Hello,

We sell pool accessories under our own brand and have them made under contract. We need a cordless robot that cleans the floor of a small family pool. Our buyers have no pool technician and no power socket at the water's edge. They want to switch it on, drop it in and collect it later.

It should clean a flat floor of up to 45 m², under up to 3 m of water at 5 to 35 °C, in one run of 90 minutes. Pools may be round or rectangular. It picks up leaves and sand down to 0.2 mm and holds half a kilogram of wet dirt. That dirt must stay inside when the robot comes out. The owner empties and rinses it without tools.

It lives in chlorinated water and dries in full sun. Protection is IP68 at 3 m. People will lift it out full of water, by its top or by the 3 mm cord of our float, so count on 110 N either way. Dry, it may weigh 3.5 kg at most, and it must stay within 450 × 450 × 310 mm for our carton.

Like the rest of our cordless range it is rated 7.4 V and 18 W, and it charges from our existing adaptor: 8.4 V, 1 A. The adaptor's plug takes two 2 mm pins, 7 mm apart, in a recess of 14 × 7 mm with one round and one square end.

Our service partners must be able to change the battery with an ordinary screwdriver.

We plan 40,000 a year. The ex-works price should stay under 40 US dollars, packed, so please spend money only where the owner notices it. How and where it is made is up to you.

Kind regards,
Product management, pool care

## Design

**What the brief comes down to**

- Energy: 18 W × 1.5 h = 27 Wh. An 8.4 V charger means two lithium-ion cells in series. Four 18650 cells of 2 Ah would hold 29.6 Wh and fall short once age had taken 9 % of that. I take cells of 2.5 Ah, for a somewhat dearer pack: 5 Ah × 7.4 V = 37 Wh.
- Pressure: 3 m of water is 0.3 bar on everything that stays dry.
- Lifting: 110 N must pass from the top of the robot down to its tray.
- Price: every motor, shaft seal and sensor has to earn its place.

**Decisions**

1. **One motor sucks and drives.** Driven wheels would need a second motor, a gearbox and another seal. At 5 W they would leave the pump 13 of the 18 W. I use the pump's outflow as a jet instead, and all wheels run free. The nozzle is 44 mm wide and 14.9 mm high; less three vanes, about 550 mm² remain. At 70 L/min the jet leaves at 2.1 m/s and pushes with 1.17 kg/s × 2.1 m/s = 2.5 N. The pump needs 70 L/min × 0.05 bar = 5.8 W. A 550 motor gives 0.04 N m at 3,000 rpm, or 12.6 W, so the pump must reach 46 % efficiency, and more to cover the shaft seal's friction; this is still to be measured.

2. **The wall reverses it.** A second pump facing the other way would add 225 g of motor and another seal. A powered valve needs an actuator. I let the whole pump head swivel.
   - The vanes stand at 10°, so the jet turns the head: 2.5 N × sin 10° × 82 mm = 0.036 N m. With the impeller's leftover swirl I count on 0.04 to 0.05, against an estimated 0.02 to 0.03 of friction.
   - A polypropylene paddle on the head holds it back. At 0.2 m/s, drag on an upright blade of 5,700 mm² is about 0.14 N, which lays it back 50°. Its cam then dips 4.2 mm below the top of a stop on the cover.
   - At a wall the drag ends, the paddle floats upright, and the cam clears the stop by 1.5 mm. The head turns half a turn to the second stop.
   - More lean would turn the head faster, but it could then reach the next stop before the robot moves fast enough to lay the paddle back.

3. **Everything electrical turns with the head.** A battery in the tray would need a second dry housing and sliding contacts under water. Here no wire crosses the swivel, which is a wet acetal glide ring. A plate twisted 40° over two lugs on the head's neck locks it, secured by one screw.

4. **The pack stands beside the motor.** Stacked on it, the pack would raise the robot from 278 to about 316 mm even when laid flat, 38 mm high, and 310 is allowed. The board lies above both.

5. **Keeping 3 m of water out.** Shell and deck close on a 2.5 mm silicone cord in a 1.9 mm groove, a squeeze of 24 %. Outside pressure presses the joint shut with about 10,000 mm² × 0.03 N/mm² = 300 N. All ten screws stand outside the cord. One stepped bore takes both the shaft seal and the motor's pilot, so the shaft runs true in the seal.

6. **Making it sink.** I estimate that the air in the head would float the robot with about 1 N. Two stainless bars of 132 × 40 × 8 mm weigh 5.8 N under water and leave 4 to 5 N on the wheels. Four bars would grip better, but they bring the robot to 3.7 kg.

7. **A new track on each return.** With a fixed axle the robot would run to and fro on one line. The rear axle pivots at its right seat. At its left seat it moves between a screw boss and a pin, carried over at each reversal by the left wheel's hub, which rolls under a track on the base. So one direction is straight and the other an arc. Three pin holes give 1.4, 4.3 and 7.1°. With 312 mm between front and rear axles, the arcs are about 12.5, 4.2 and 2.5 m in radius, for different pools.

8. **Dirt goes in and stays in.** The mouth is 150 × 18 mm, so water enters at 0.43 m/s. A silicone flap closes it when the pump stops. A 180 µm nylon mesh covers the tray. Eight posts carry its suction load into the cover. Two drains with flaps let water out through mesh screens. A soft brush at the rear reaches 0.2 mm below the wheels.

9. **Opening and lifting.** Two side clips hold the cover. Their hinge slots open downward, so lifting presses the hinges against the slots' roofs and not on the screws. The load is 55 N a clip, 27.5 N for each of the four bottom-plate screws, and 11 N for each shell screw if they share evenly. The cord pulls nearer the rear pair of cap screws, 30 of the 43 mm between the pairs, so each of those takes 110 × 30 / 43 / 2 = 38 N.

10. **Switching and charging.** A magnet in a hand-turned wheel works a reed switch through the closed roof, so the switch needs no shaft through the roof. Two water contacts let the pump start only when wet. Charging pins and contacts are M2 studs on O-rings. Two transistors keep the pins dead except while charging, and the controller charges only at 0 to 45 °C.

**Making it at 40,000 a year**

- Base, cover, wings and head: injection-moulded ASA, which stands the sun. Walls are 2.5 to 3 mm, with draft; of these, only the head's shell and bottom plate need slides.
- Clips, glide ring, locking plate, collar, pin and switch wheel: moulded acetal, for sliding and snapping.
- Filter frame, drain screens, brush carrier, rear wheels and paddle: moulded PP. The meshes are die-cut and moulded in; the filter's lip and the brush's fingers are second shots of TPE.
- Flaps and housing seal: compression-moulded silicone.
- Wet metal: 316 stainless, except the sintered stainless hub in the glass-filled PP impeller and the gold-plated brass charging pins. The motor plate is stamped galvanised steel, as it stays dry.
- Bought: motor, pack, shaft seal, ferrite magnet, O-rings, plugs, axle pins, screws and nuts.

**Assembly and service**

1. Fit studs, lens and board to the shell.
2. Press the shaft seal into the head base; screw down the motor on its plate.
3. Stand the pack in its cradle, plug in the leads, lay the spare wire in the bay before the motor, close the shell and leak-test at 0.3 bar.
4. Fit impeller and locknut, then collar, side pin, paddle and bottom plate.
5. Fit switch wheel, port cap and top cap.
6. Screw wings and stops to the cover; add glide ring and head, and lock the head.
7. Fit flaps, bars, screens, wheels and steering pin to the base; lay in the filter, set the cover on, fit the clips from below and screw in their hinges, and hook on the brush.

To change the battery, take off the head, then four plate screws and ten shell screws, and pull its plug.

**Check against the brief**

- Size: met, 397 × 388 × 278 mm against 450 × 450 × 310 mm.
- Dry mass: met by estimate, 3.0 of 3.5 kg.
- 90 minutes at 18 W: met on paper, 27 of 37 Wh, enough until age and cold have taken a quarter of that; a pack aged beyond that will fall short and must be changed. The run at 5 °C is to be tested.
- 45 m²: to be tested. 150 mm × 0.2 m/s × 90 min sweeps 162 m², 3.6 times the floor, but the path is partly chance.
- Round and rectangular pools: three settings; to be tested.
- 0.2 mm sand: to be tested. The 180 µm mesh stops it, but the lip round the filter gets no help from the suction and may leak; if it does, it must be turned to face down.
- 0.5 kg of dirt, kept in on lifting: to be tested.
- 3 m, IP68: to be tested. The deck is least stiff at its front, over the vent; how far it bends there must be worked out.
- 5 to 35 °C, chlorine and sun: ASA, silicone and 316 are chosen for it. Chlorine attacks acetal and nylon, and sun acetal and PP, so these need stabilised grades or substitutes; to be tested, with the pack's heat in the black head in full sun.
- 110 N by head or cord: to be tested through cap, swivel and clips.
- Adaptor and plug: met, 8.4 V and 1 A through 2 mm pins, 7 mm apart, in a keyed recess of 14 × 7 mm; which pin is positive must be asked of the buyer. Cord: met, through a 3.5 mm hole.
- Emptying without tools, battery by screwdriver: met, with two hand clips and a loose filter, and with 15 cross-head screws.
- Price: not costed; parts, tools, assembly and packing must be priced before release. One motor, passive reversal and free wheels serve it.

These weak spots stay open. The swivel has little torque to spare, and the paddle rises on about 0.02 N of lift, so both need pool trials. The switch wheel clicks in only over its last few degrees; left short of them, it stays there, so the notches and the spring's nose must be made deeper. The steering pin has ramps on both sides of its barbs so that a hand can pull it, and a hard knock could too; the ramps that hold it must be made steeper.

design.py (build123d, millimetres) builds the pieces and their assembly, and ends with product, the parts list, where each made piece names the folder of its shop programs. Its other words: bodies: what moves as one, the first standing still; joins: how the copies of a body hold; joints: a tree, each at 0 in the pose drawn; after: joints that move first; lifts_off: kept on by its weight, or free to be pulled out; stops: copies that meet at the end of a range; followers: pushed along until they touch; rolls: how it runs on the floor; cables: drawn only; order: each copy with the way it comes from, and how far; show: about six seconds of the product at work; comes_out: pulls right out; along: threaded on before the wire is fixed; limbs: a latch, tab or flap that bends as part of its piece; yearly: how many are made in a year; spec: the ratings, loads, sizes and flows of such a product; drives: what moves each axis; tools: tool points with their payload. Part 1 of 3:

FILE: design.py
"""Cordless pool floor cleaner: a wheeled debris tray under a swivelling pump head."""

import functools
import math

from build123d import *


# ---- Body. Base, cover, wings and the head's housings share one origin: the swivel axis at floor level.
WALL = 3
NOSE, TAIL, SIDE = -196, 170, 189.5
PLAN = [(55, NOSE), (152, -69), (SIDE, -55), (SIDE, 64), (122, TAIL)]
PLAN_RADII = [18, -45, 5, 10, 24]  # negative: a hollow corner
SEAM, NOSE_SEAM, SEAM_FALLS = 73, 61, (-60, -188)
LAP, LAP_IN, LAP_PLAY, LAP_LEAD = 3, 1.5, 0.2, 0.9
BELLY, BILGE, BASE_DRAFT = 10, 21, 3
COVER_DRAFT, COVER_KNEE, COVER_LEAN, CROWN_EDGE = 4, 87, 14, 2.5
FLANK_ANGLE = math.degrees(math.atan2(PLAN[1][1] - NOSE, PLAN[1][0] - PLAN[0][0]))
SIDE_CHAMFER = [(143, BELLY), (176, 30), (188.5, 55)]
KEEL, KEEL_RAMP = 43, [(-200, 22), (-162, 12.5), (-95, 11.5), (-85, 9)]
BELLY_FRONT = [(KEEL, -91), (78, -91), (126, -29), (160, -27)]
SCOOP_ANGLE, SCOOP_ROOF = 43, [(-40, 30), (36, 32.5), (50, 43), (173, 40), (186, 24), (190, 0)]  # distance from the nose's corner at that angle, height
DOME = [(-215, 79, 75, 55), (-165, 106, 101, 79), (-115, 124, 119, 95), (-60, 133, 127, 99), (0, 135, 129, 100), (60, 134, 127, 99), (125, 126, 119, 91), (185, 109, 102, 75)]  # y, height at x = 0, 100, 200
FACET = [(-20, 72, 16, 9), (12, 75, 17, 0.8), (55, 79, 22, 0), (95, 82, 28, 0), (135, 85, 29, 0), (165, 87, 26, 4), (195, 88, 18, 24)]  # along the flank, height of the crease, lean, run-out
VENTS, VENT = [(50, -172), (135, -46), (110, 80)], 2.5
BUMPER, BRUSH_BAR, BAR_OUT, BAR_HIGH, BAR_BLEND = 52, 80, 10, 12, 4
PIP, NOSE_RIB = (27, -155), (18, -160, -181, 3)  # the rib: x, y of its two ends, height at the rear one
FILTER_Z, FILTER_T, FILTER_RIM, FILTER_LEDGE, FILTER_PLAY, MESH_T, MESH_INSET = 57, 3, 10, 1.8, 0.8, 0.5, 4
FILTER_LIP = [(1.4, FILTER_PLAY, 2.4), (FILTER_T, FILTER_PLAY, 2.4), (4, 0.1, 1.6), (5.4, -0.9, 1.5), (6.4, -0.9, 1)]  # height, inset from the base's wall, thickness
FILTER_BARS_X, FILTER_BARS_Y, FILTER_BAR = (-105, -40, 40, 105), (-105, -35, 35, 105), 8
FILTER_POSTS = [(40, -105), (40, -35), (40, 35), (40, 105)]
FILTER_RIBS = [(24, NOSE, 90), (103, -132, 142), (170, -62, 110), (SIDE, -46, 0), (SIDE, 46, 0), (156, 117, 32), (62, TAIL, 90)]  # x, y, direction
MOUTH, CHIMNEY_TOP, FLAP_T, FLAP_HINGE = (150, 18), 32, 1.5, 12
STUD_BARB, FLAP_STUDS = 4.7, [(x, 17) for x in (-60, -20, 20, 60)]
DRAIN, DRAIN_STUDS, DRAIN_T, DRAIN_HINGE = (105, 45), [(-12, 22), (12, 22)], 1, 17
SUMP_Y, SUMP, SUMP_TOP, SCREEN_T, SCREEN_SCREWS = DRAIN[1] + 4, (40, 50), 20, 2.5, 59  # the screened collar round each drain
SUCTION_FLAP, DRAIN_FLAP, FLAP_HOLE = [(78, -12), (78, 23), (-78, 23), (-78, -12)], [(19, -18), (19, 28), (-19, 28), (-19, -18)], 3.5
WEIGHT, WEIGHT_AT, WEIGHT_HOLES, WEIGHT_HOLE, WEIGHT_Z = (132, 40, 8), (-56, 60), 80, 3.5, 13  # without these two bars the air in the head floats the robot
BRUSH_W, BRUSH_T, BRUSH_Y, BRUSH_LAP, BRUSH_DRAG = 144, 2.5, TAIL + 0.8, (31, 37), 0.2  # the fingers reach that far below the wheels
FINGER, HOOK_ARM, HOOK_BARB, BRUSH_RIB = (26, 3, 1, 4), (3.5, 6.2), 1.9, 41  # a finger's length, width, thickness and pitch

# ---- Wheels
AXLE, SLOT, KEEP_OFF = 4, 4.2, 4.5
FRONT_Y, FRONT_D, FRONT_W, FRONT_POCKET, FRONT_AXLE = -174, 46, 22, (30, 48), 50
SMALL_X, SMALL_Y, SMALL_Z, SMALL_D, SMALL_W, SMALL_AXLE = 132, -18, 14.5, 26, 7, 24  # outriggers, just clear of the floor
REAR_X, REAR_Y, REAR_D, REAR_W, REAR_HUB = 93, 138, 50, 14, 18
REAR_AXLE, REAR_AXLE_L, SEAT_X, TUNNEL = 6, 214, 60, 31.5
ROLLER_D, ROLLER_X, TRACK = 11, 69.8, (5.6, 32)  # the left wheel's hub rolls under a track and so carries its end of the axle to and fro
PIN, PIN_HOLES, SEAT_SCREWS, KEEPER_T = 4, (-8, -14, -20), (-28, 6.6), 2.5  # from the axle, along y
PIVOT, PIVOT_L, PIVOT_SUNK = 2, 10, 1.3
REAR_Z = REAR_D / 2
KEEPER_Z = REAR_Z - REAR_AXLE / 2 - 0.2
SKEW = math.degrees(math.atan2(-PIN_HOLES[-1], 2 * SEAT_X) - math.asin((REAR_AXLE + PIN) / 2 / math.hypot(PIN_HOLES[-1], 2 * SEAT_X)))

# ---- Clips, wings, stops
CLIP_W, CLIP_HINGE, KNUCKLE, STUB = 72, (172, 34), 50, 8
CLIP_OUT = [(179.5, 29.5), (193, 56), (193, 81.5), (182.5, 99)]
LEDGE, LEDGE_X, TONGUE, BARB = 95.5, 164, 26, 1
LUG_W, LUG_Z = 22, (64, 76.5)
CLIP_STOP = (167.5, 12)  # x of the face and y of the two ribs that an open clip rests on
FIN_PITCH, FIN_T, WING_W, WING_WALL, WING_BLEND = 36, 3.4, 76, 2.5, 1
FRONT_WING = dict(way=-1, root=(116, 126), tip=(188, 132.5), lip=3.5, throat=[(165, 124), (156, 117), (153, 108)], screw=(18, 148), fin=[(118, 120), (122.5, 173), (156, 179), (186.5, 132)])
REAR_WING = dict(way=1, root=(116, 129.5), tip=(191, 140), lip=10, throat=[(174, 128), (166, 123), (163, 114)], screw=(18, 148), fin=[(121, 124), (124, 185), (164, 187), (190, 139)])
STOP_X, STOP_W, STOP_Z, STOP_TOP, STOP_FOOT, STOP_SCREW, STOP_PEG = 108, 7.5, 128.5, 148.5, 19, -7, -15
STOP_BOSS, STOP_GRIP = 5.8, 6.5

# ---- Swivel
COLLAR_R, COLLAR_Z, RING_T, NECK_R, SPIGOT_R, NECK_END = 46, 137, 2, 24, 19.5, 127.5
RING_END, LOCK_Z, LOCK_T, LOCK_R, LOCK_TWIST, LOCK_SCREW, BAYONET = 133.9, 130.5, 3, 38, 40, (0, -14.5), (12, 23.6)
LOCK_PLAY, LOCK_LEAD = 0.2, 0.5  # the locking plate twists on freely, over a chamfer on each lug
SPRUE_R, SPRUE_RELIEF = 36, (8, 0.7)  # a groove under the glide ring clears the stub of the cover's sprue

# ---- Head
HEAD_WALL, HEAD_R, HEAD_REAR = 2.5, 70, 82
PLATE_Z, SPLIT_Z, DECK_Z = COLLAR_Z + RING_T, 151, 162
FLANK_AXIS, COWL_R = (72, 10), 121.2  # each flank is turned about an axis on the far side
FLANK = [(148, 168.5, 83), (140, 169.4, 81), (132.5, 170.9, 74), (125.6, 174.2, 56), (120.4, 179.2, 38), (117, 186, 19), (115.3, 195, 0)]  # the flare: radius, height, slope of its normal
FLANK_TOP = (100, 22, 125.2, 280)  # axis x, y, radius, height
CONE = [(HEAD_R, DECK_Z), (69.5, 169), (65.5, 192), (55.8, 234), (43, 280)]
HOOD_Z = 175  # the back steps out into a low, wet hood over the nozzle
BACK = [(HEAD_REAR + 0.15, DECK_Z - 9), (HEAD_REAR - 0.25, HOOD_Z), (71.7, HOOD_Z + 1), (71.3, 210), (53, 280)]
LEDGE_ARC, TOP_ARC = [(-70, 226), (0, 263), (70, 274)], [(-70, 250), (-20, 266), (70, 275)]
TIER_SIDE, TIER_IN, TIER_REAR = 2.2, 5, 39
THUMB_SHIFT, THUMB_IN, THUMB_Z, THUMB_LIP = 5, 1, 234, 5
HEAD_BLEND, BROW, FLARE_VENT, HOOD_VENT, AIR_HOLE = 2, (32, 7, 1), (52, -12), (0, 76), 2  # the brow: width, height, how far it stands out
SEAL_IN, SEAL_REAR, CORD, GROOVE, SEAL_RIB, BACKING, DECK_LIP = 2.8, 70, 2.5, (3.2, 1.9), 2.9, 1.4, (2, 6)  # the cord is squeezed by 24 %
SEAL_R = COWL_R - SEAL_IN
CORNER_SCREWS, FLANK_SCREWS = [(33, -55), (46, 45), (19.5, 75.5)], [(49, -21), (52.5, 12)]
SHELL_SCREWS = CORNER_SCREWS + FLANK_SCREWS
PLATE_SCREWS, PLATE_SCREW_R, PLATE_SEAT = (-135, -45, 24, 156), 65, 145.5
VOLUTE, VOLUTE_R, DUCT, NOZZLE_W, VANE = (-5, 0), 33, [(-38, 0), (0, 0), (14, 26), (66, 100), (-38, 100)], 44, -10  # the nozzle's vanes lean the jet toward +x
IMPELLER_D, IMPELLER_Z, VANES, EYE_R = 40, (142.3, 150.8, 158.5), 5, 16  # heights of the vanes' edge, their root and the hub's top
INSERT_D, INSERT_L, INSERT_HEX = 6, 8, (7.5, 2)  # the impeller's steel hub
MOTOR_D, MOTOR_L, MOTOR_Z, MOTOR_PILOT, MOTOR_HOLES, SHAFT, SHAFT_THREAD, SHAFT_FLAT, SHAFT_END = 36, 57, 172, 13, 25, 3.175, 2.5, 1, 146.5  # 550 motor
ARMATURE, MOTOR_TAGS, LIP_SEAL, SEAL_HOUSING, PLUG_PROUD = (23, 30), 28, (10, 4), 17, 2
MOUNT, MOUNT_SCREWS, MOUNT_HOLE = (52, 36, 1.5), [(21, -13), (21, 13)], 3.6  # the holes are wide, as the motor's pilot places the plate
LEAD_BAY = (40, -39, -21, 24)  # a fence that keeps the spare wire off the seal: width, y of its front and ends, height
DECK_RIBS = (9, -54, 12)  # x of the two that run forward, y of the one across, height
PACK, PACK_Y, PAD_T, PAD_SQUEEZED = (38, 68), 41.5, 4, 2.8  # four 18650 cells
BOARD, BOARD_R, BOARD_Y, BOARD_Z, BOARD_T, BOARD_SCREWS = (38, 60), 4, 16, 258, 1.6, [(-14, -9), (14, 41)]
PLUGS = {"Battery": (3, 2.5, -10, 2), "Motor": (2, 2.5, 12, 2), "Charge": (2, 2, 9, -9), "Sensor": (3, 2, 0, 42)}  # ways, pitch, x, y; JST XH and PH
SWITCH_Y, SWITCH_D, SWITCH_Z, SWITCH_T, SWITCH_TURN, SWITCH_PLAY = 34, 31, 267, 4.5, 90, 0.3
MAGNET, MAGNET_R, MAGNET_SUNK, REED_OFF = (10, 3), 9, 0.3, 5  # switched on, the magnet stands that far along the reed from its middle
DETENT_ARM, DETENT_ANGLE, DETENT_R, DETENT_REACH = (1.8, 6.5, -7), -21, 1.5, 16.7  # the arm: thickness, y of root and tip
DETENT_RAMPS = (20, 25)  # off and on: the arm leaves the first notch tip first, where friction adds to its force
CAP_T, CAP_PLAN, CAP_SCREWS = 3, [(12, -31), (22, 0), (23, 40)], [(9, -23), (19, 20)]
LAMP_Y, LAMP_Z, LAMP_LEGS, LENS_D, KNOT_Y, TETHER_Y = -8, 265.5, 0.5, 4, 7, -19
PORT_Y, PORT, PORT_Z, PORT_SEAT, PORT_PITCH, WIRE = -38, (14, 7), 253, 2.8, 7, 2
CONTACT, CONTACT_Z, WELL_DRAIN = (9, 55), 254, 6
STUD_HEX, STUD_GRIP, STUD_RING, STUD_TAIL, TERMINAL = (5, 1), 5, (3.5, 1.4), 9.5, (0.5, 5.5, 7)  # pins and contacts are studs, sealed by O-rings

# ---- Paddle; its own x is the swivel's radius, and it stands upright
PADDLE_TILT, BLADE_T, HUB_D, HUB = 50, 3.5, 15, (-74, -82, -103, -111.5)
BLADE = [(-73, 0), (-111.5, 0), (-113.5, 87), (-94, 112), (-54, 117), (-53.5, 45), (-71.5, 37)]
CAM_UNDER, SIDE_PIN, SIDE_PIN_END, SIDE_PIN_HEAD = 1, 5, -98, (8, 1.5)
BUSH, BUSH_KEY, BUSH_R, DOG_R = (-73.5, -71.5, -66.4, -64.4, -46), 14, 4.3, 6.9
DOG_ANGLE = (180 - PADDLE_TILT) / 2

PILOT, CLEAR, BOSS = 2.3, 3.2, 6.4  # for thread-forming screws of 2.9
WASHER_T = 0.5
CUT, KEEP = Mode.SUBTRACT, Mode.INTERSECT
FAR = 300


def tan(degrees):
    return math.tan(math.radians(degrees))


def polar(r, degrees):
    return r * math.cos(math.radians(degrees)), r * math.sin(math.radians(degrees))


def pairs(places):
    """Each place, and its twin on the other side."""
    return [(s * x, y) for x, y in places for s in (1, -1)]


def whole(half):
    """A symmetric outline from its half at +x."""
    return [*half, *[(-x, y) for x, y in reversed(half)]]


def shifted(points, d):
    """A polygon with every side moved inward by d."""
    p = [Vector(q) for q in points]
    way = math.copysign(1, sum(a.cross(b).Z for a, b in zip(p, p[1:] + p[:1])))
    n = [Vector(0, 0, way).cross(b - a).normalized() for a, b in zip(p, p[1:] + p[:1])]
    return [tuple(q + (u + v) * d / (1 + u.dot(v)))[:2] for q, u, v in zip(p, n[-1:] + n[:-1], n)]


def outline(points, radii=(), plane=Plane.XY):
    """A sketch of a polygon with a radius at each corner that has one."""
    with BuildSketch(plane) as s:
        Polygon(*points, align=None)
        for point, r in zip(points, radii):
            if r > 0:
                fillet(s.vertices().sort_by_distance((*point, 0))[0], r)
    return s.sketch


def through(points, plane, half=FAR, radii=(), mode=Mode.ADD):
    """Feature: a profile extruded to both sides of its plane."""
    extrude(outline(points, radii, plane), half, both=True, mode=mode)


def posts(places, d, z0, z1, draft=1.0, mode=Mode.ADD):
    """Feature: round bosses or cored holes, d across at z0 and narrowing toward z1."""
    high, way = abs(z1 - z0), (0, 0, math.copysign(1, z1 - z0))
    planes = [Plane((x, y, z0), z_dir=way) for x, y in places]
    add([Solid.make_cone(d / 2, d / 2 - high * tan(draft), high, p) if draft else Solid.make_cylinder(d / 2, high, p) for p in planes], mode=mode)


def pads(places, size, z0, z1, r=0.0, draft=1.0, mode=Mode.ADD):
    """Feature: rectangular pads, ribs or pockets at (x, y) or (x, y, angle), of that size at z0 and narrowing toward z1."""
    with BuildSketch() as s:
        RectangleRounded(*size, r) if r else Rectangle(*size)
    pad = Solid.extrude_taper(s.face(), (0, 0, abs(z1 - z0)), draft) if draft else Solid.extrude(s.face(), (0, 0, abs(z1 - z0)))
    add([Pos(x, y, z0) * Rot(0, 0, sum(turn)) * Rot(180 * (z1 < z0), 0, 0) * pad for x, y, *turn in places], mode=mode)


def turned(points, radii=(), mode=Mode.ADD):
    """Feature: a profile of (radius, height) revolved about z."""
    revolve(outline(points, radii, Plane.XZ), Axis.Z, mode=mode)


def both_sides(shape):
    return [shape, shape.mirror(Plane.YZ)]


# ================================================================ body
def plan_corners(inset, nose=0.0, wall=0.0):
    """The body's corners and their radii; nose draws the narrow end in, where the seam lies lower."""
    half = [(PLAN[0][0] - nose * 0.5, NOSE + nose), *PLAN[1:]]
    radii = [max(r - wall, 1) if r > 0 else wall - r for r in PLAN_RADII]
    return shifted(whole(half), inset + wall), radii + radii[::-1]


def plan(inset, z, nose=0.0, wall=0.0):
    return outline(*plan_corners(inset, nose, wall), Plane.XY.offset(z))


def base_plan(z, inset=0.0, wall=0.0):
    return plan((SEAM - z) * tan(BASE_DRAFT) + inset, z, (NOSE_SEAM - SEAM) * tan(BASE_DRAFT), wall)


def cover_plan(z, inset=0.0, wall=0.0):
    return plan((z - SEAM) * tan(COVER_DRAFT) + inset, z, (SEAM - NOSE_SEAM) * tan(COVER_DRAFT), wall)


def below_seam(rise=0.0):
    """All that lies under the seam between base and cover."""
    line = [(FAR, SEAM), (SEAM_FALLS[0], SEAM), (SEAM_FALLS[1], NOSE_SEAM), (-FAR, NOSE_SEAM)]
    with BuildPart() as p:
        through([*[(y, z + rise) for y, z in line], (-FAR, -FAR), (FAR, -FAR)], Plane.YZ)
    return p.part


def flank_plane(angle=FLANK_ANGLE):
    """Upright, along the front flank at +x, from the nose's corner."""
    return Plane((*PLAN[0], 0), x_dir=(*polar(1, angle), 0), z_dir=(*polar(1, angle - 90), 0))


def scoop(wall):
    """The hollow under a front flank, between keel and belly."""
    edge = [*BELLY_FRONT, (240, BELLY_FRONT[-1][1]), (240, -240), (KEEL, -240)]
    roof = [*SCOOP_ROOF, (SCOOP_ROOF[-1][0], -20), (SCOOP_ROOF[0][0], -20)]
    with BuildPart() as p:
        loft([outline(shifted(edge, (z - BELLY) * tan(BASE_DRAFT) - wall), (5 + wall, 10 - wall), Plane.XY.offset(z)) for z in (0, 52)], ruled=True)
        through(shifted(roof, -wall), flank_plane(SCOOP_ANGLE), radii=(0, 10 - wall, 16 + wall, 18 + wall), mode=KEEP)
    return p.part


def axle_seats():
    """Slots that open downward: x, y, height of the axle, its length, direction, and how far out the two screws sit."""
    return [(0, FRONT_Y, FRONT_D / 2, FRONT_AXLE, 0, 21), *[(s * SMALL_X, SMALL_Y, SMALL_Z, SMALL_AXLE, 0, 9) for s in (1, -1)],
            *[(s * CLIP_HINGE[0], 0, CLIP_HINGE[1], KNUCKLE + 2 * STUB, s * 90, 30) for s in (1, -1)]]


def seat_screws(x, y, z, length, way, out):
    return [tuple((Pos(x, y) * Rot(0, 0, way) * Pos(s * out, KEEP_OFF)).position)[:2] for s in (1, -1)]


def hull(wall):
    """The base's outside, or with a wall, the room inside it."""
    w, g = wall, 2 * wall
    with BuildPart() as undersides:
        (x0, z0), knee, (x1, z1) = SIDE_CHAMFER
        side = [(2 * x0 - knee[0], 2 * z0 - knee[1]), knee, (2 * x1 - knee[0], 2 * z1 - knee[1]), (FAR, 2 * z1 - knee[1]), (FAR, 2 * z0 - knee[1])]
        for s in (1, -1):
            through([(s * x, z) for x, z in shifted(side, -w)], Plane.XZ)
        through(shifted([*KEEL_RAMP, (KEEL_RAMP[-1][0], 0), (KEEL_RAMP[0][0], 0)], -w), Plane.YZ, KEEL + 2 + w, radii=(0, 60 + w))
    with BuildPart() as seats:
        for x, y, z, length, way, out in axle_seats():
            pads([(x, y, way)], (length + 0.8 + g, SLOT + 0.1 + g), z - 6, z + AXLE / 2 + w, w / 2, 0.5)
        for x, y, z, length, way, out in axle_seats()[:3]:
            pads([(x, y + 3.2)], (2 * out + 10 + g, 12 + g), 0, z - SLOT / 2 + w, 2 + w)
        pads([(0, FRONT_Y - 8)], (FRONT_POCKET[0] + 1 + g, FRONT_D + 24 + g), 0, FRONT_POCKET[1] + w, 2 + w)
        pads(pairs([(SMALL_X, SMALL_Y - 3)]), (SMALL_W + 2 + g, SMALL_D + 12 + g), 0, SMALL_Z + SMALL_D / 2 + 1.5 + w, 1 + w)
        pads(pairs([(CLIP_HINGE[0] + 8, 0)]), (38 + g, CLIP_W + 3 + g), 10, CLIP_HINGE[1] - SLOT / 2 + w, 2 + w)
        pads(pairs([(CLIP_HINGE[0] + 10, 0)]), (31 + g, KNUCKLE + 1.4 + g), 20, CLIP_HINGE[1] + 5.5 + w, 1 + w)
    with BuildPart() as wells:
        pads(pairs([(59, -95)]), (26 + g, 16 + g), 0, 23 + w, 3 + w, 3)  # inlet steps
        pads(pairs([(REAR_X + 1, REAR_Y + 1)]), (36 + g, 98 + g), 0, FILTER_Z - WALL + w, 4 + w)  # rear wheel wells
        pads([(0, REAR_Y + 2)], (2 * REAR_X + g, 86 + g), 0, TUNNEL + w, 4 + w, 2)  # axle tunnel
        pads([(0, y) for y in WEIGHT_AT], (WEIGHT[0] + 1.6 + g, WEIGHT[1] + 1.6 + g), 0, WEIGHT_Z + WEIGHT[2] + w, 0.5 + w)  # for the trim weights
        pads([(0, TAIL - 19)], (104 + g, 16 + g), 20, 51 + w, 6 + w, 2)  # grip
    with BuildPart() as p:
        loft([base_plan(BELLY + w, 9 - w * 0.5, w), base_plan(BILGE + w * 0.35, 0, w), base_plan(SEAM + 8 + w, 0, w)], ruled=True)
        add(undersides.part, mode=CUT)
        add(both_sides(scoop(w)), mode=CUT)
        if not wall:
            fillet(p.edges(Select.NEW).filter_by(lambda e: e.bounding_box().min.Z > SCOOP_ROOF[0][1] + 1.3), CROWN_EDGE)
        add([seats.part, wells.part], mode=CUT)
    return p.part


def filter_ribs():
    return [(s * x, y, s * way) for x, y, way in FILTER_RIBS for s in (1, -1)]


def drains():
    return [(x + dx, y) for x, y in pairs([DRAIN]) for dx in (-11, 0, 11)]


def drain_studs():
    return [(x + dx, y + dy) for x, y in pairs([DRAIN]) for dx, dy in DRAIN_STUDS]


def sumps():
    return pairs([(DRAIN[0], SUMP_Y)])


def screen_screws():
    return [(x, y + s * SCREEN_SCREWS / 2) for x, y in sumps() for s in (1, -1)]


def weight_screws():
    return pairs([(WEIGHT_HOLES / 2, y) for y in WEIGHT_AT])


def keeper_screws():
    return pairs([(SEAT_X, REAR_Y + y) for y in SEAT_SCREWS])


def bars():
    """Bumper and brush bar: width, y of the wall, way out, height of the top."""
    return [(BUMPER, NOSE, -1, NOSE_SEAM - 0.3), (BRUSH_BAR, TAIL, 1, SEAM - 0.3)]


def bar(width, y, way, top):
    """A bar on one end of the base, blended into the wall at its sides."""
    wall, side = y - way * 0.3, width / 2
    half = [(side, y + way * BAR_OUT), (side, wall), (side + BAR_BLEND + 1, wall), (side + BAR_BLEND + 1, y - way * 2)]
    with BuildPart() as p:
        loft([outline(shifted(whole(half), d), (1.5, BAR_BLEND, 0, 0, 0, 0, BAR_BLEND, 1.5), Plane.XY.offset(z)) for z, d in ((top, 0), (top - BAR_HIGH, 0.25))], ruled=True)
    return p.part


def lug(z0, z1):
    """One half of the block that a clip's window takes; it narrows away from the seam."""
    with BuildPart() as p:
        way = math.copysign(1, z1 - z0)
        through([(SIDE - 2, z0), (CLIP_OUT[1][0], z0), (CLIP_OUT[1][0] - 0.3, z1 - way * 1.6), (SIDE - 2, z1 + way * 0.4)], Plane.XZ, LUG_W)
        pads([(SIDE, 0)], (20, LUG_W), z0, z1 + way * 2, draft=2, mode=KEEP)
    return both_sides(p.part)


def bar_slots():
    with BuildPart() as p:
        for width, y, way, top in bars():
            pads(pairs([(width / 4 - 0.5, y + way * 3.6)]), (width / 2 - 3.6, 7.4), top - BAR_HIGH - 1, top + 1, 1)
    return p.part


def pin_holes():
    return [(SEAT_X, REAR_Y + y) for y in PIN_HOLES]


@functools.cache
def make_base():
    with BuildPart() as over_ledge:  # the filter's rim lies on a ledge all round
        loft([plan((SEAM - FILTER_Z) * tan(BASE_DRAFT), z, (NOSE_SEAM - SEAM) * tan(BASE_DRAFT), WALL + FILTER_LEDGE + d) for z, d in ((BELLY, 0.5), (FILTER_Z, 0))], ruled=True)
        pads([(0, 0)], (2 * FAR, 2 * FAR), FILTER_Z, 100, draft=0)
    with BuildPart() as inner:
        pads([(0, 6)], (MOUTH[0] + 7, MOUTH[1] + 19), BELLY, CHIMNEY_TOP, 5)
        pads(filter_ribs(), (24, 2.2), BELLY, FILTER_Z, draft=0.5)
        posts(weight_screws(), BOSS + 0.6, WEIGHT_Z + WEIGHT[2], WEIGHT_Z + 19)
        posts(screen_screws(), BOSS + 0.4, BELLY, SUMP_TOP)
        pads(sumps(), (SUMP[0] + 4.4, SUMP[1] + 4.4), BELLY, SUMP_TOP, 5)
        pads(sumps(), SUMP, SUMP_TOP, BELLY, 3, mode=CUT)
        for seat in axle_seats():
            posts(seat_screws(*seat), BOSS, seat[2] - 1, seat[2] + 10.2)
    with BuildPart() as room:
        add(hull(WALL))
        add(over_ledge.part, mode=KEEP)
        add(inner.part, mode=CUT)
    with BuildPart() as outer:
        for width, y, way, top in bars():
            add(bar(width, y, way, top))
        add(lug(SEAM, LUG_Z[0]))
        posts(pairs([PIP]), 4.4, KEEL_RAMP[1][1] + 0.5, BELLY, 12)
        pads(pairs([(CLIP_STOP[0] - 4.5, s * CLIP_STOP[1]) for s in (1, -1)]), (9, 2.4), CLIP_HINGE[1] + 6, CLIP_HINGE[1] - 10)
        posts([(-SEAT_X, REAR_Y)], 6, TUNNEL + 1, REAR_Z + REAR_AXLE / 2)  # bears on the axle at its pivot
        pads([(ROLLER_X + 0.7 + TRACK[0] / 2, REAR_Y - 9)], TRACK, TUNNEL + 1, REAR_Z + ROLLER_D / 2, 1)  # bears on the left wheel's hub
        posts(keeper_screws(), 7.2, TUNNEL + 1, KEEPER_Z)
    with BuildPart() as rebate:
        extrude(plan(0, 30, wall=LAP_IN), 80)
        add(below_seam(LAP), mode=KEEP)
        chamfer(rebate.edges(Select.NEW), LAP_LEAD)
        add(below_seam())
    with BuildPart() as openings:
        add(bar_slots())
        pads(pairs([(SIDE + 0.2, 0)]), (2.4, LUG_W - 5), SEAM + 0.1, LUG_Z[0] + 3)
        pads([(0, 0)], (MOUTH[0] + 1, MOUTH[1] + 1), BELLY - 1, CHIMNEY_TOP + 1, 3)
        pads([(0, FLAP_STUDS[0][1] - 0.2)], (MOUTH[0] + 1, 9.6), BELLY - 1, CHIMNEY_TOP - WALL, 2)
        pads(drains(), (7, 28), BELLY - 1, BELLY + WALL + 1, 3)
        posts(FLAP_STUDS, FLAP_HOLE, CHIMNEY_TOP + 1, CHIMNEY_TOP - WALL - 1, 0)
        posts(drain_studs(), FLAP_HOLE, BELLY - 1, BELLY + WALL + 1, 0)
        posts(pin_holes(), PIN + 0.2, REAR_Z, TUNNEL + WALL + 1, 0)
        posts([(-SEAT_X, REAR_Y)], PIVOT + 0.1, REAR_Z, KEEPER_Z - PIVOT_SUNK + PIVOT_L + 0.2, 0)
        posts(keeper_screws(), PILOT, KEEPER_Z, KEEPER_Z + 8, 0)
        posts(weight_screws(), PILOT, WEIGHT_Z, WEIGHT_Z + 16.8, 0)
        posts(screen_screws(), PILOT, SUMP_TOP, SUMP_TOP - 7.7, 0)
        for seat in axle_seats():
            posts(seat_screws(*seat), PILOT, seat[2] - 3, seat[2] + 8.2, 0)
    with BuildPart() as p:
        add(hull(0))
        add(outer.part)
        add(rebate.part, mode=KEEP)
        add(room.part, mode=CUT)
        add(openings.part, mode=CUT)
    return p.part


@functools.cache
def dome(rise=0.0):
    """All that lies under the cover's crown."""
    sections = []
    for y, crown, mid, rim in DOME:
        with BuildSketch(Plane.XZ.offset(-y)) as s:
            with BuildLine():
                Spline([(x, z + rise) for x, z in ((-200, rim), (-100, mid), (0, crown), (100, mid), (200, rim))], tangents=[(100, 1.6 * (mid - rim)), (100, 1.6 * (rim - mid))])
                Polyline((200, rim + rise), (200, 20), (-200, 20), (-200, rim + rise))
            make_face()
        sections.append(s.sketch)
    with BuildPart() as p:
        loft(sections)
    return p.part


def dome_z(x, y, rise=0.0):
    return max(point.Z for point, _ in dome(rise).find_intersection_points(Axis((x, y, 0), (0, 0, 1))))


def facet(wall):
    """What is pared off a front flank above its crease; it runs out into the clip's pad."""
    flank, sections = flank_plane(), []
    for along, crease, lean, out in FACET:
        plane = Plane(flank.origin + flank.x_dir * along, x_dir=-flank.z_dir, z_dir=flank.x_dir)
        inward = 1 - out + wall / math.cos(math.radians(lean))
        sections.append(outline([(inward - 20 * tan(lean), crease - 20), (inward + 55 * tan(lean), crease + 55), (-60, crease + 55), (-60, crease - 20)], plane=plane))
    with BuildPart() as p:
        loft(sections)
    return p.part


def clip_pocket(wall):
    """The finger pocket in the cover's side, with the ledge that the clip's tongue snaps over."""
    profile = [(SIDE + 9, 65), (180, LEDGE), (LEDGE_X, LEDGE), (LEDGE_X - 1, LEDGE - 3), (146, LEDGE - 3), (118, 140), (SIDE + 30, 140), (SIDE + 30, 65)]
    with BuildPart() as p:
        through(shifted(profile, -wall), Plane.XZ, radii=(0, 0, 0, 0, 10 + wall))
        pads([(175, 0)], (110, CLIP_W + 6 + 2 * wall), 145, 55, 12, 1.5, KEEP)
    return p.part


def crown(wall):
    """The cover's outside, or with a wall, the room inside it."""
    with BuildPart() as p:
        loft([cover_plan(52 - wall, 0, wall), cover_plan(COVER_KNEE, 0, wall), cover_plan(140, (140 - COVER_KNEE) * (tan(COVER_LEAN) - tan(COVER_DRAFT)), wall)], ruled=True)
        add(both_sides(facet(wall)), mode=CUT)
        add(dome(-wall * 1.05), mode=KEEP)
        if not wall:
            fillet(p.faces().sort_by(Axis.Z)[-1].edges(), CROWN_EDGE)
        add(both_sides(clip_pocket(wall)), mode=CUT)
        posts([(0, 0)], 2 * (COLLAR_R - wall) + 0.2, 125, COLLAR_Z - wall)
    return p.part


def wing_screws(wing):
    """Places of a wing's two screws, and the height at which their heads bear."""
    x, y = wing["screw"][0], wing["screw"][1] * wing["way"]
    return pairs([(x, y)]), round(dome_z(x, y)) - 5


def stop_places(y):
    return [(-STOP_X, y), (STOP_X, -y)]


@functools.cache
def make_cover():
    with BuildPart() as inner:
        pads(filter_ribs(), (26, 2.4), 135, FILTER_Z + FILTER_T + 0.2, draft=0.5)
        posts(stop_places(STOP_SCREW), 10, STOP_Z, STOP_Z - STOP_GRIP)
        for wing in (FRONT_WING, REAR_WING):
            places, z = wing_screws(wing)
            posts(places, 7.5, z + 8, z)
    with BuildPart() as room:
        add(crown(WALL))
        add(inner.part, mode=CUT)
    with BuildPart() as outer:
        x, y0, y1, high = NOSE_RIB
        z0, z1 = dome_z(x, y0), dome_z(x, y1)
        through([(y0 + 0.1, z0 - 2), (y0, z0 + high), (y1, z1 - 0.2), (y1 - 0.1, z1 - 2)], Plane.YZ)
        pads(pairs([(x, (y0 + y1) / 2)]), (2.4, 30), z1 - 3, z0 + high + 1, mode=KEEP)
        add(lug(SEAM + 0.2, LUG_Z[1]))
        pads(stop_places(-STOP_FOOT / 2 + 0.5), (STOP_W + 2, STOP_FOOT + 2), STOP_Z - 3, STOP_Z, 1.5)
    with BuildPart() as openings:
        extrude(plan(0, 40, wall=LAP_IN - LAP_PLAY), 60)  # the lap's rebate
        add(below_seam(LAP + LAP_PLAY), mode=KEEP)
        add(below_seam())
        loft([plan(inset, z, wall=WALL) for z, inset in ((FILTER_Z, 5.3), (SEAM, 0.3), (SEAM + 5, 0.25))], ruled=True, mode=CUT)  # the ribs' slanted edges lead the cover home
        posts([(0, 0)], 2 * (NECK_R + 0.3 + RING_T) + 0.3, COLLAR_Z + 1, 125, 0)
        posts(pairs(VENTS), VENT, 135, 90, 0)
        posts(stop_places(STOP_SCREW), STOP_BOSS + 0.2, 135, 115, 0)
        posts(stop_places(STOP_PEG), 3.2, 135, 115, 0)
        for wing in (FRONT_WING, REAR_WING):
            posts(wing_screws(wing)[0], CLEAR, 135, 95, 0)
    with BuildPart() as p:
        add(crown(0))
        add(outer.part)
        add(room.part, mode=CUT)
        add(openings.part, mode=CUT)
    return p.part


def wing_throat(wing, grow=0.0):
    """The open room under a wing's shelf."""
    (y, z), lip, throat = wing["tip"], wing["lip"], wing["throat"]
    profile = [(FAR, z - lip), (y - 2, z - lip), *throat, (throat[-1][0] - 4, 80), (FAR, 80)]
    with BuildPart() as p:
        through([(wing["way"] * u, v) for u, v in shifted(profile, -grow)], Plane.YZ, radii=(0, 0, 10, 10))
    return p.part


def wing_shape(wing):
    way, (y0, z0), (y1, z1), w = wing["way"], wing["root"], wing["tip"], WING_WALL
    places, z_head = wing_screws(wing)

    def block(inset):
        """The shelf between its cheeks, which spread toward the cover."""
        side = shifted([(y0, z0), (y1, z1), (y1 + 1, 85), (y0 - 1, 85)], inset)
        with BuildPart() as b:
            through([(way * u, v) for u, v in side], Plane.YZ, radii=(0, 1.5 * (not inset)))
            through(shifted(whole([(WING_W / 2 + 9, 75), (WING_W / 2 + 0.4, z1), (WING_W / 2, z1 + 20)]), inset), Plane.XZ, mode=KEEP)
            if not inset:
                fillet(b.edges(Select.NEW).filter_by(lambda e: e.center().Z > 100 and abs(e.center().Y) > y0 + 1), WING_BLEND)
        return b.part

    with BuildPart() as fin:
        through([(way * u, v) for u, v in wing["fin"]], Plane.YZ, FIN_T, radii=(0, 5, 26))
        through(whole([(FIN_T / 2, 118), (FIN_T / 2 - 0.7, 190)]), Plane.XZ, mode=KEEP)
        fillet(fin.edges().filter_by(lambda e: abs(e.center().X) > 0.5 and e.center().Z > z1), 0.8)
    with BuildPart() as room:
        add(block(w))
        posts(places, BOSS + 0.6, z1, 95, 0.5, CUT)
        pads([(0, places[0][1])], (2 * WING_W, 2.4), z1, 95, draft=0.5, mode=CUT)
    with BuildPart() as p:
        add(block(0))
        add([Pos(k * FIN_PITCH, 0, 0) * fin.part for k in (-1, 0, 1)])
        add(room.part, mode=CUT)
        add(wing_throat(wing), mode=CUT)
        add(dome(0.04), mode=CUT)
        posts(places, PILOT, z_head, z0 + (z1 - z0) * (wing["screw"][1] - y0) / (y1 - y0) - w, 0, CUT)
    return p.part


@functools.cache
def make_front_wing():
    return wing_shape(FRONT_WING)


@functools.cache
def make_rear_wing():
    return wing_shape(REAR_WING)


@functools.cache
def make_clip():
    """Drawn shut, on the side at +x."""
    (hx, hz), inner = CLIP_HINGE, [(180.4, LEDGE + 0.3), (SIDE + 0.5, 80.5), (SIDE + 0.5, 56.5), (176.8, 30.6)]
    face_x, window = CLIP_OUT[1][0], Plane.YZ.offset(SIDE - 1)
    with BuildPart() as p:
        through([*CLIP_OUT, (178, CLIP_OUT[-1][1] - 0.2), (178, LEDGE + 0.4), *inner], Plane.XZ, CLIP_W / 2, radii=(0.8, 4, 4, 1.5))
        through([(181, LEDGE + 0.35), (LEDGE_X - 0.1, LEDGE + 0.35), (LEDGE_X - 1.45, LEDGE - BARB), (LEDGE_X - 2.4, LEDGE - BARB), (LEDGE_X - 5.5, LEDGE + 1), (LEDGE_X - 5.5, LEDGE + 2), (181, LEDGE + 2.4)], Plane.XZ, TONGUE / 2)
        through([(hx, hz - 1.95), (178.5, hz - 2.05), (180.5, hz + 2.1), (hx, hz + 1.95)], Plane.XZ, KNUCKLE / 2 - 0.2)
        with Locations(Pos(hx, 0, hz) * Rot(90, 0, 0)):
            Cylinder(AXLE / 2 - 0.05, KNUCKLE + 2 * STUB)
        loft([outline(shifted([(-31, 57.5), (31, 57.5), (31, 81), (-31, 81)], d), [4 - d] * 4, Plane.YZ.offset(x)) for x, d in ((face_x - 0.5, 0), (face_x + 1, 1))], ruled=True)  # bezel
        loft([outline(shifted([(-25, 61.5), (25, 61.5), (25, 78.5), (-25, 78.5)], d), [2.5 - d] * 4, Plane.YZ.offset(x)) for x, d in ((face_x + 1.5, 0), (face_x - 0.8, 0.8))], ruled=True, mode=CUT)
        extrude(outline(whole([(LUG_W / 2 + 0.4, LUG_Z[0] - 0.6), (LUG_W / 2 + 0.4, LUG_Z[1] + 0.2)]), [0.5] * 4, window), 8, mode=CUT)
        through([(178.6, 98.4), (182.4, 98.2), (181.9, 100), (179.8, 100)], Plane.XZ, TONGUE / 2, radii=(0, 0, 1, 1.2))  # thumb tab
        for y in (-16, 16):  # grip ribs
            through([(180, 32), (181.8, 31.5), (188.5, 45), (186.5, 45)], Plane.XZ.offset(y), 1)
    return p.part


def make_stop():
    """A post on a foot; its back is where the paddle's cam meets its top edge."""
    high, tilt = STOP_TOP - STOP_Z, math.radians(PADDLE_TILT)
    back = (SPLIT_Z - STOP_TOP) / math.tan(tilt) - CAM_UNDER / math.sin(tilt)
    with BuildPart() as p:
        through([(back + 0.3, 0), (back, high), (back - 4.5, high), (back - 5.5, 3), (back - STOP_FOOT, 2), (back - STOP_FOOT - 0.1, 0)], Plane.YZ, STOP_W, radii=(0, 0, 0.8, 11))
        through(whole([(STOP_W / 2, 0), (STOP_W / 2 - 0.3, high)]), Plane.XZ, mode=KEEP)
        pads([(0, back - 2.4)], (4, 2.2), 0, 11, draft=0.5, mode=CUT)
        posts([(0, STOP_SCREW)], STOP_BOSS, 0, 0.1 - STOP_GRIP, 0.5)
        posts([(0, STOP_PEG)], 3, 0, -2.5, 0)
        posts([(0, STOP_SCREW)], PILOT, -STOP_GRIP, 3.6, 0, CUT)
    return p.part


# ================================================================ head
def lens(r, axis=FLANK_AXIS):
    """What two circles about the flanks' axes have in common."""
    with BuildSketch() as s:
        with Locations(axis):
            Circle(r)
        with Locations((-axis[0], axis[1])):
            Circle(r, mode=KEEP)
    return s.sketch


def head_plan(inset, z):
    """The round head with the nozzle's cowl behind it."""
    with BuildSketch(Plane.XY.offset(z)) as s:
        add(lens(COWL_R - inset))
        with Locations((0, (HEAD_REAR - inset) / 2)):
            Rectangle(FAR, HEAD_REAR - inset, mode=KEEP)
        Circle(HEAD_R - inset)
    return s.sketch


def seal_plan(out, z):
    """The housing seal's centre line, or a line that far outside it."""
    with BuildSketch(Plane.XY.offset(z)) as s:
        Circle(HEAD_R - SEAL_IN + out)
        with Locations((0, (SEAL_REAR + out) / 2)):
            Rectangle(FAR, SEAL_REAR + out)
        add(lens(SEAL_R + out), mode=KEEP)
        fillet(s.vertices().filter_by(lambda v: abs(v.Y) > 50 and abs(v.X) > 1), 7 + out)
    return s.sketch


def flank_circle(z, inset=0.0, shift=0.0):
    """The section of the flank at -x, above its flare."""
    (r0, z0, _), (x1, y1, r1, z1) = FLANK[-1], FLANK_TOP
    x, y, r = (a + (b - a) * (z - z0) / (z1 - z0) for a, b in zip((*FLANK_AXIS, r0), (x1, y1, r1)))
    with BuildSketch(Plane.XY.offset(z)) as s:
        with Locations((x, y - shift)):
            Circle(r - inset)
    return s.sketch


@functools.cache
def flank(inset):
    """All that lies inside the flank at -x: a flare about an axis on the far side, which flows into a leaning cone."""
    flare = [(r - polar(inset, normal)[0], z - polar(inset, normal)[1]) for r, z, normal in FLANK[:-1]]
    rings = []
    for r, z in flare:
        with BuildSketch(Plane((*FLANK_AXIS, z))) as s:
            Circle(r)
        rings.append(s.sketch)
    with BuildPart() as p:
        loft([*rings, *[flank_circle(z, inset) for z in range(FLANK[-1][1] + 1, FLANK_TOP[3] + 1, 12)]])
        posts([FLANK_AXIS], 2 * flare[0][0] + 20, 150, flare[0][1] + 0.05, 0)
    return p.part


def cone(inset):
    """The head's round front."""
    with BuildPart() as p:
        with BuildSketch(Plane.XZ):
            with BuildLine():
                line = [(r - inset, z - inset * (z == DECK_Z)) for r, z in CONE]
                Polyline(line[-1], (0, line[-1][1]), (0, line[0][1]), line[0])
                Spline(*line)
            make_face()
        revolve(axis=Axis.Z)
    return p.part.rotate(Axis.Z, 90)


def under(arc, rise=0.0):
    """All that lies under an arc in the head's side view."""
    line = [(y, z + rise) for y, z in arc]
    with BuildPart() as p:
        with BuildSketch(Plane.YZ):
            with BuildLine():
                ThreePointArc(*line)
                Polyline(line[-1], (150, line[-1][1]), (150, 100), (-150, 100), (-150, line[0][1]), line[0])
            make_face()
        extrude(amount=150, both=True)
    return p.part


def top_z(y, rise=0.0):
    return max(point.Z for point, _ in under(TOP_ARC, rise).find_intersection_points(Axis((0, y, 0), (0, 0, 1))))


def thumb_rest(wall=0.0):
    """What a thumb rest takes out of the flank at -x; inside the shell it runs on to the top, so that the core can leave."""
    low = THUMB_Z - wall
    with BuildPart() as p:
        pads([(-50, 24)], (90, 92), low - 9, 279, draft=0)
        loft([flank_circle(z, inset + wall, THUMB_SHIFT) for z, inset in ((low - 10, -7), (low, THUMB_IN), (280, THUMB_IN))], ruled=True, mode=CUT)
        if not wall:
            add(under(LEDGE_ARC, -THUMB_LIP), mode=KEEP)
    return p.part


def port(out, z0, z1, draft=0.0, mode=Mode.ADD):
    """Feature: the charging port's shape, grown by out. One round and one square end key the plug."""
    x, y = PORT[0] / 2 + out, PORT[1] / 2 + out
    def section(z, d):
        return outline(shifted([(x, PORT_Y - y), (x, PORT_Y + y), (-x, PORT_Y + y), (-x, PORT_Y - y)], d), (y - d - 0.1, y - d - 0.1, 0.8, 0.8), Plane.XY.offset(z))
    add(Solid.make_loft([section(z0, 0).wire(), section(z1, abs(z1 - z0) * tan(draft)).wire()], ruled=True), mode=mode)


def studs_at():
    """The charging pins and the water contacts: x, y and the height of the floor that they stand in."""
    return [*[(x, y, PORT_Z) for x, y in pairs([(PORT_PITCH / 2, PORT_Y)])], *[(x, y, CONTACT_Z) for x, y in pairs([CONTACT])]]


def hexagon(across, z0, z1, at=Location(), mode=Mode.ADD):
    """Feature: a hexagonal prism with two corners on x."""
    extrude(at * outline([polar(across / math.sqrt(3), a) for a in range(0, 360, 60)], plane=Plane.XY.offset(z0)), z1 - z0, mode=mode)


def front_creases(form):
    """The two edges in which the head's round front meets its flanks."""
    return form.edges().filter_by(lambda e: abs(e.center().X) > 5 and e.bounding_box().min.Y < -40 and e.bounding_box().size.Z > 15 and e.bounding_box().max.Z < 265)


def head_form(wall):
    """The shell's outside, or with a wall, the room inside it."""
    w, g = wall, 2 * wall
    with BuildPart() as cowl:
        loft([Pos(0, 0, z) * lens(COWL_R - w - d) for z, d in ((DECK_Z - w, 0), (280, 2.5))], ruled=True)
        through(shifted([(20, BACK[0][1]), *BACK, (20, 280)], w), Plane.YZ, radii=(0, 0, 3.3 - w, 1 + w), mode=KEEP)
    with BuildPart() as side:
        loft([flank_circle(z, TIER_SIDE + w) for z in (228, 279)], ruled=True)
    with BuildPart() as tier:
        add(cone(TIER_IN + w))
        pads([(0, -20)], (FAR, 2 * (TIER_REAR + 20 - w) + 1.6), 226, 281, mode=KEEP)
        for keep in (*both_sides(side.part), under(TOP_ARC, -w)):
            add(keep, mode=KEEP)
        if not wall:
            fillet(front_creases(tier), 2 * HEAD_BLEND)
    with BuildPart() as wells:  # for switch wheel, cord's knot, charging port and water contacts
        posts([(0, SWITCH_Y)], SWITCH_D + 1.4 + g, 280, SWITCH_Z - w)
        posts([(0, KNOT_Y)], 9 + g, 280, SWITCH_Z - 2 - w)
        port(0.4 + w, 270, PORT_Z - w if w else PORT_Z + PORT_SEAT, 0.5)
        pads([(0, CONTACT[1] + 6)] if w else pairs([(CONTACT[0], CONTACT[1] + 6)]), (60, 19.5 + g) if w else (15.5, 19.5), 280, CONTACT_Z - w, 3)
    with BuildPart() as p:
        add([cone(w), cowl.part])
        for keep in (*both_sides(flank(w)), under(LEDGE_ARC, -w * 1.1)):
            add(keep, mode=KEEP)
        if not wall:
            fillet(front_creases(p), HEAD_BLEND)
        add(tier.part)
        add([*both_sides(thumb_rest(w)), wells.part], mode=CUT)
    return p.part


def skirt_vents():
    """Notches in the shell's rim that let the air out of its wet skirt."""
    with BuildPart() as p:
        pads([(*polar(HEAD_R, a), a) for a in (-24, -156)], (8, 3.5), DECK_Z - 1, DECK_Z + 1.8)
        pads([(*polar(HEAD_R + 0.6, a), a) for a in (-81, -99)], (3, 3.5), DECK_Z - 1, DECK_Z + 3)
    return p.part


def air_holes():
    """Holes that let the air out from under flares and hood."""
    return [*pairs([FLARE_VENT]), HOOD_VENT]


def cap_screws():
    """Places of the top cap's screws, and the height of the roof there."""
    return [(x, y, top_z(y)) for x, y in pairs(CAP_SCREWS)]

@functools.cache
def make_head_shell():
    rib = SEAL_RIB / 2
    with BuildPart() as dry:  # inside the sealing rib
        loft([seal_plan(-rib, DECK_Z - 1), seal_plan(-rib - 0.65, DECK_Z + 34), seal_plan(-rib - 2.2, 280)], ruled=True)
    with BuildPart() as wet:  # under flares and hood
        posts([(0, 0)], 2 * (HEAD_R - HEAD_WALL) + 2, DECK_Z - 1, 185)
        pads([(0, -4.5)], (FAR, 115), DECK_Z - 2, 186, mode=KEEP)
        pads([(0, HOOD_VENT[1])], (FAR, 10), DECK_Z - 1, HOOD_Z - 1)
        loft([seal_plan(rib + d, z) for z, d in ((DECK_Z - 2, 0), (186, 0.3))], ruled=True, mode=CUT)
        posts(pairs(CORNER_SCREWS), BOSS + 2.2, 186, DECK_Z - 2, 0.5, CUT)
        posts(pairs(FLANK_SCREWS), BOSS + 0.6, 186, DECK_Z - 2, mode=CUT)
        pads(pairs([(x - 3, y) for x, y in FLANK_SCREWS]), (6, 4), 186, DECK_Z - 2, mode=CUT)
    with BuildPart() as inner:
        posts(BOARD_SCREWS, BOSS + 0.4, 278, BOARD_Z, 0.5)
        for x, y, z in cap_screws():
            posts([(x, y)], 5.4, 280, z - 10.2)
        for x, y, z in studs_at():
            posts([(x, y)], PORT_PITCH + 1, z, z - STUD_GRIP)
        posts([(0, LAMP_Y)], LENS_D + 4.4, 275, LAMP_Z)
        pads([(0, PACK_Y + 22)], (2.4, 26), 270, DECK_Z + PAD_SQUEEZED + PACK[1], draft=0.5)  # holds the battery down
    with BuildPart() as room:
        add(head_form(HEAD_WALL))
        add([dry.part, wet.part], mode=KEEP)
        add(inner.part, mode=CUT)
    with BuildPart() as brow:
        turned([(HEAD_R - 1, DECK_Z), (HEAD_R + BROW[2], DECK_Z), (HEAD_R + BROW[2] - 0.2, DECK_Z + BROW[1] - 1), (HEAD_R - 1, DECK_Z + BROW[1] + 0.5)], (0, 0, 1.5))
        pads([(0, -HEAD_R)], (BROW[0], 20), DECK_Z - 1, DECK_Z + 10, draft=5, mode=KEEP)
    with BuildPart() as holes:
        posts(pairs(SHELL_SCREWS), PILOT + 0.1, DECK_Z - 1, DECK_Z + 9.8, 0.55)
        posts(BOARD_SCREWS, PILOT, BOARD_Z - 1, BOARD_Z + 7, 0)
        for x, y, z in cap_screws():
            posts([(x, y)], 1.7, 280, z - 8.6, 0)
        posts([(0, LAMP_Y)], LENS_D + 0.1, 280, LAMP_Z - 1, 0)
        port(0, PORT_Z + PORT_SEAT + 1, PORT_Z)
        for x, y, z in studs_at():
            hexagon(STUD_HEX[0] + 0.1, z - STUD_HEX[1], z + 0.5, Pos(x, y) * Rot(0, 0, 90))
            posts([(x, y)], STUD_RING[0], z, z - STUD_HEX[1] - STUD_RING[1], 0)
            posts([(x, y)], WIRE + 0.1, z, z - STUD_GRIP - 1, 0)
        pads([(0, PORT_Y - 8)], (2, 12), 270, PORT_Z + PORT_SEAT + 0.3, draft=0.5)  # drains of the port
        through([(-53.6, 240), (-55.8, 231), (-60, 231), (-60, 240)], Plane.YZ, 1)
        pads(pairs([(WELL_DRAIN, SWITCH_Y + SWITCH_D / 2 + 1)]), (3, 6), 280, SWITCH_Z, draft=0.5)  # drains of the switch's well
        for s, ramp in zip((1, -1), DETENT_RAMPS):  # the switch's two notches
            apex = DETENT_REACH + DETENT_R * (1 / math.cos(math.radians(ramp)) - 1)
            notch = Pos(0, SWITCH_Y, SWITCH_Z) * Rot(0, 0, DETENT_ANGLE + s * SWITCH_TURN / 2) * outline([(apex, 0), (apex - 5 * tan(ramp), 5), (apex - 5 * tan(ramp), -5)])
            extrude(notch, 12, taper=-0.5)
        posts(air_holes(), AIR_HOLE, DECK_Z + 5, HOOD_Z + 3, 0)
        add(skirt_vents())
    with BuildPart() as p:
        add([head_form(0), brow.part])
        add(room.part, mode=CUT)
        add(holes.part, mode=CUT)
        add([Solid.make_cone(2, 1.94, SWITCH_T + 2.4, Plane((0, SWITCH_Y, SWITCH_Z))), Solid.make_cylinder(1.5, 2.4, Plane((0, SWITCH_Y + MAGNET_R, SWITCH_Z)))])  # the switch wheel's pivot and stop
    return p.part


def volute_wall(z_root, z_edge):
    """The wall round the pump's chamber and along its duct."""
    def chamber(out, z):
        with BuildSketch(Plane.XY.offset(z)) as s:
            with Locations(VOLUTE):
                Circle(VOLUTE_R + out)
            Polygon(*shifted([(DUCT[0][0] + 0.1, DUCT[0][1]), *DUCT[1:]], -out), align=None)
        return s.sketch

    past = math.copysign(1, z_edge - z_root)
    with BuildPart() as p:
        loft([chamber(2.3, z_root), chamber(2, z_edge)], ruled=True)
        loft([chamber(-0.1, z_root - past), chamber(0.2, z_edge + past)], ruled=True, mode=CUT)
        pads([(k * NOZZLE_W / 4, HEAD_REAR - 10.5, VANE) for k in (-1, 0, 1)], (2.2, 19), z_root, z_edge, 0.9)
    return p.part


def plate_screws():
    return [(*polar(PLATE_SCREW_R, a), a) for a in PLATE_SCREWS]


def bush_notch():
    """The V in which the white collar's square lies."""
    with BuildPart() as p:
        through([(BUSH_KEY / 2 * u, SPLIT_Z + BUSH_KEY / 2 * v) for u, v in ((1, 0), (0, 1), (-1, 0), (0, -1))], Plane.YZ.offset(-HEAD_R), 6)
    return p.part


@functools.cache
def make_head_base():
    roof, screws, half = DECK_Z - HEAD_WALL, [s[:2] for s in plate_screws()], GROOVE[0] / 2
    seat, mounts = MOTOR_Z - MOUNT[2], pairs(MOUNT_SCREWS)
    with BuildPart() as room:
        loft([head_plan(HEAD_WALL - 0.1, SPLIT_Z - 1), head_plan(HEAD_WALL + 0.2, roof)], ruled=True)
        add(volute_wall(roof + 1, SPLIT_Z - 2), mode=CUT)
    with BuildPart() as groove:
        extrude(seal_plan(half, DECK_Z - GROOVE[1]), 3)
        extrude(seal_plan(-half, DECK_Z - 3), 6, mode=CUT)
    with BuildPart() as backing:
        extrude(seal_plan(half + 0.8, roof - BACKING), 2)
        extrude(seal_plan(-half - 1.2, roof - 2), 4, mode=CUT)
        posts(pairs(SHELL_SCREWS), 7, roof - BACKING, roof + 0.6, 0)
    with BuildPart() as lip:  # leads the shell onto its seal, and stiffens the deck between the screws
        thick, high = DECK_LIP
        loft([seal_plan(-half - d, DECK_Z + z) for z, d in ((0, 0), (high - 2, 0.15), (high, 1))], ruled=True)
        loft([seal_plan(-half - thick + d, DECK_Z + z) for z, d in ((0, -0.1), (high, 0))], ruled=True, mode=CUT)
    with BuildPart() as bay:
        width, front, ends, high = LEAD_BAY
        pads([(0, front)], (width + 2, 2), DECK_Z, DECK_Z + high, draft=0.5)
        pads(pairs([(width / 2, (front + ends) / 2)]), (2, ends - front), DECK_Z, DECK_Z + high, draft=0.5)
    with BuildPart() as ribs:  # carry the seal's load over the arched vent
        x, y, high = DECK_RIBS
        pads([(0, y), (0, front)], (2 * HEAD_R, 1.9), DECK_Z, DECK_Z + high, draft=0.5)
        pads(pairs([(x, (front - HEAD_R) / 2)]), (1.9, HEAD_R + front), DECK_Z, DECK_Z + high, draft=0.5)
        extrude(seal_plan(-half - 1.2, DECK_Z), high, taper=1, mode=KEEP)
    with BuildPart() as p:
        loft([head_plan(0.3, SPLIT_Z), head_plan(0, DECK_Z)], ruled=True)
        pads([(BUSH[1] + 2.2, 0)], (4, 21), DECK_Z, SPLIT_Z, 1.5, 0.5)  # the collar's boss
        add(room.part, mode=CUT)
        add(backing.part)
        add(groove.part, mode=CUT)
        add([lip.part, bay.part, ribs.part])
        posts(screws, BOSS + 0.4, roof + 1, SPLIT_Z - 2)
        pads([(0, HEAD_REAR - 1.5)], (NOZZLE_W, 5), SPLIT_Z - 1, roof - BACKING, mode=CUT)
        with BuildSketch(Plane.XZ.offset(HEAD_R - 12)):  # arched vent
            with Locations((0, SPLIT_Z - 1)):
                Ellipse(28, 7.5)
        extrude(amount=20, mode=CUT)
        add(bush_notch(), mode=CUT)
        # One stepped bore takes the lip seal and the motor's pilot, so that the shaft runs true in the seal
        posts([(0, 0)], SEAL_HOUSING, DECK_Z, seat)
        posts(mounts, BOSS + 0.6, DECK_Z, seat)
        pads([(x / 2, y / 2, math.degrees(math.atan2(y, x))) for x, y in mounts], (math.hypot(*mounts[0]), 2), DECK_Z, seat - 1)
        bore, pilot, step = LIP_SEAL[0] / 2 - 0.125, MOTOR_PILOT / 2 + 0.025, DECK_Z + LIP_SEAL[1]
        turned([(0, roof), (3, roof), (3, DECK_Z), (bore, DECK_Z), (bore, step), (bore + 0.4, step + 0.8), (pilot, step + 0.8), (pilot, seat - 0.5), (pilot + 0.4, seat), (0, seat)], mode=CUT)
        posts(mounts, PILOT + 0.1, MOTOR_Z, DECK_Z - 0.3, 0.55, CUT)
        fence = PACK[0] / 2 + 1.1  # battery cradle
        pads(pairs([(fence, PACK_Y)]), (2, 28), DECK_Z, DECK_Z + 16, draft=0.5)
        pads([(0, PACK_Y + fence)], (28, 2), DECK_Z, DECK_Z + 16, draft=0.5)
        pads([(0, PACK_Y - fence)], (28, 2), DECK_Z, DECK_Z + 7, draft=0.5)
        posts(pairs(SHELL_SCREWS), CLEAR, DECK_Z + 1, roof - 2, 0, CUT)
        posts(screws, PILOT + 0.1, SPLIT_Z - 3, roof - 0.5, 0.55, CUT)
    return p.part


def arches(angles, r, width, top):
    """Round-topped openings in the bottom plate's rim, from radius r outward."""
    with BuildPart() as p:
        with BuildSketch(Plane.YZ.offset(r)):
            with Locations((0, PLATE_Z - 1)):
                Ellipse(width / 2, top - PLATE_Z + 1)
        extrude(amount=9)
    return [Rot(0, 0, a) * p.part for a in angles]


def plate_openings():
    """The nozzle's lower half, the drains, the vents and the collar's seat."""
    with BuildPart() as p:
        pads([(0, HEAD_REAR - 2.5)], (NOZZLE_W, 7), SPLIT_Z + 1, PLATE_Z + HEAD_WALL + 1.7)
        add(arches((-33, -90, -147), HEAD_R - 5.5, 5, PLATE_Z + 5))
        pads([(*polar(HEAD_R, a), a) for a in (-31, -149)], (8, 3.5), SPLIT_Z + 1, SPLIT_Z - 1.5)
        add(bush_notch())
    return p.part
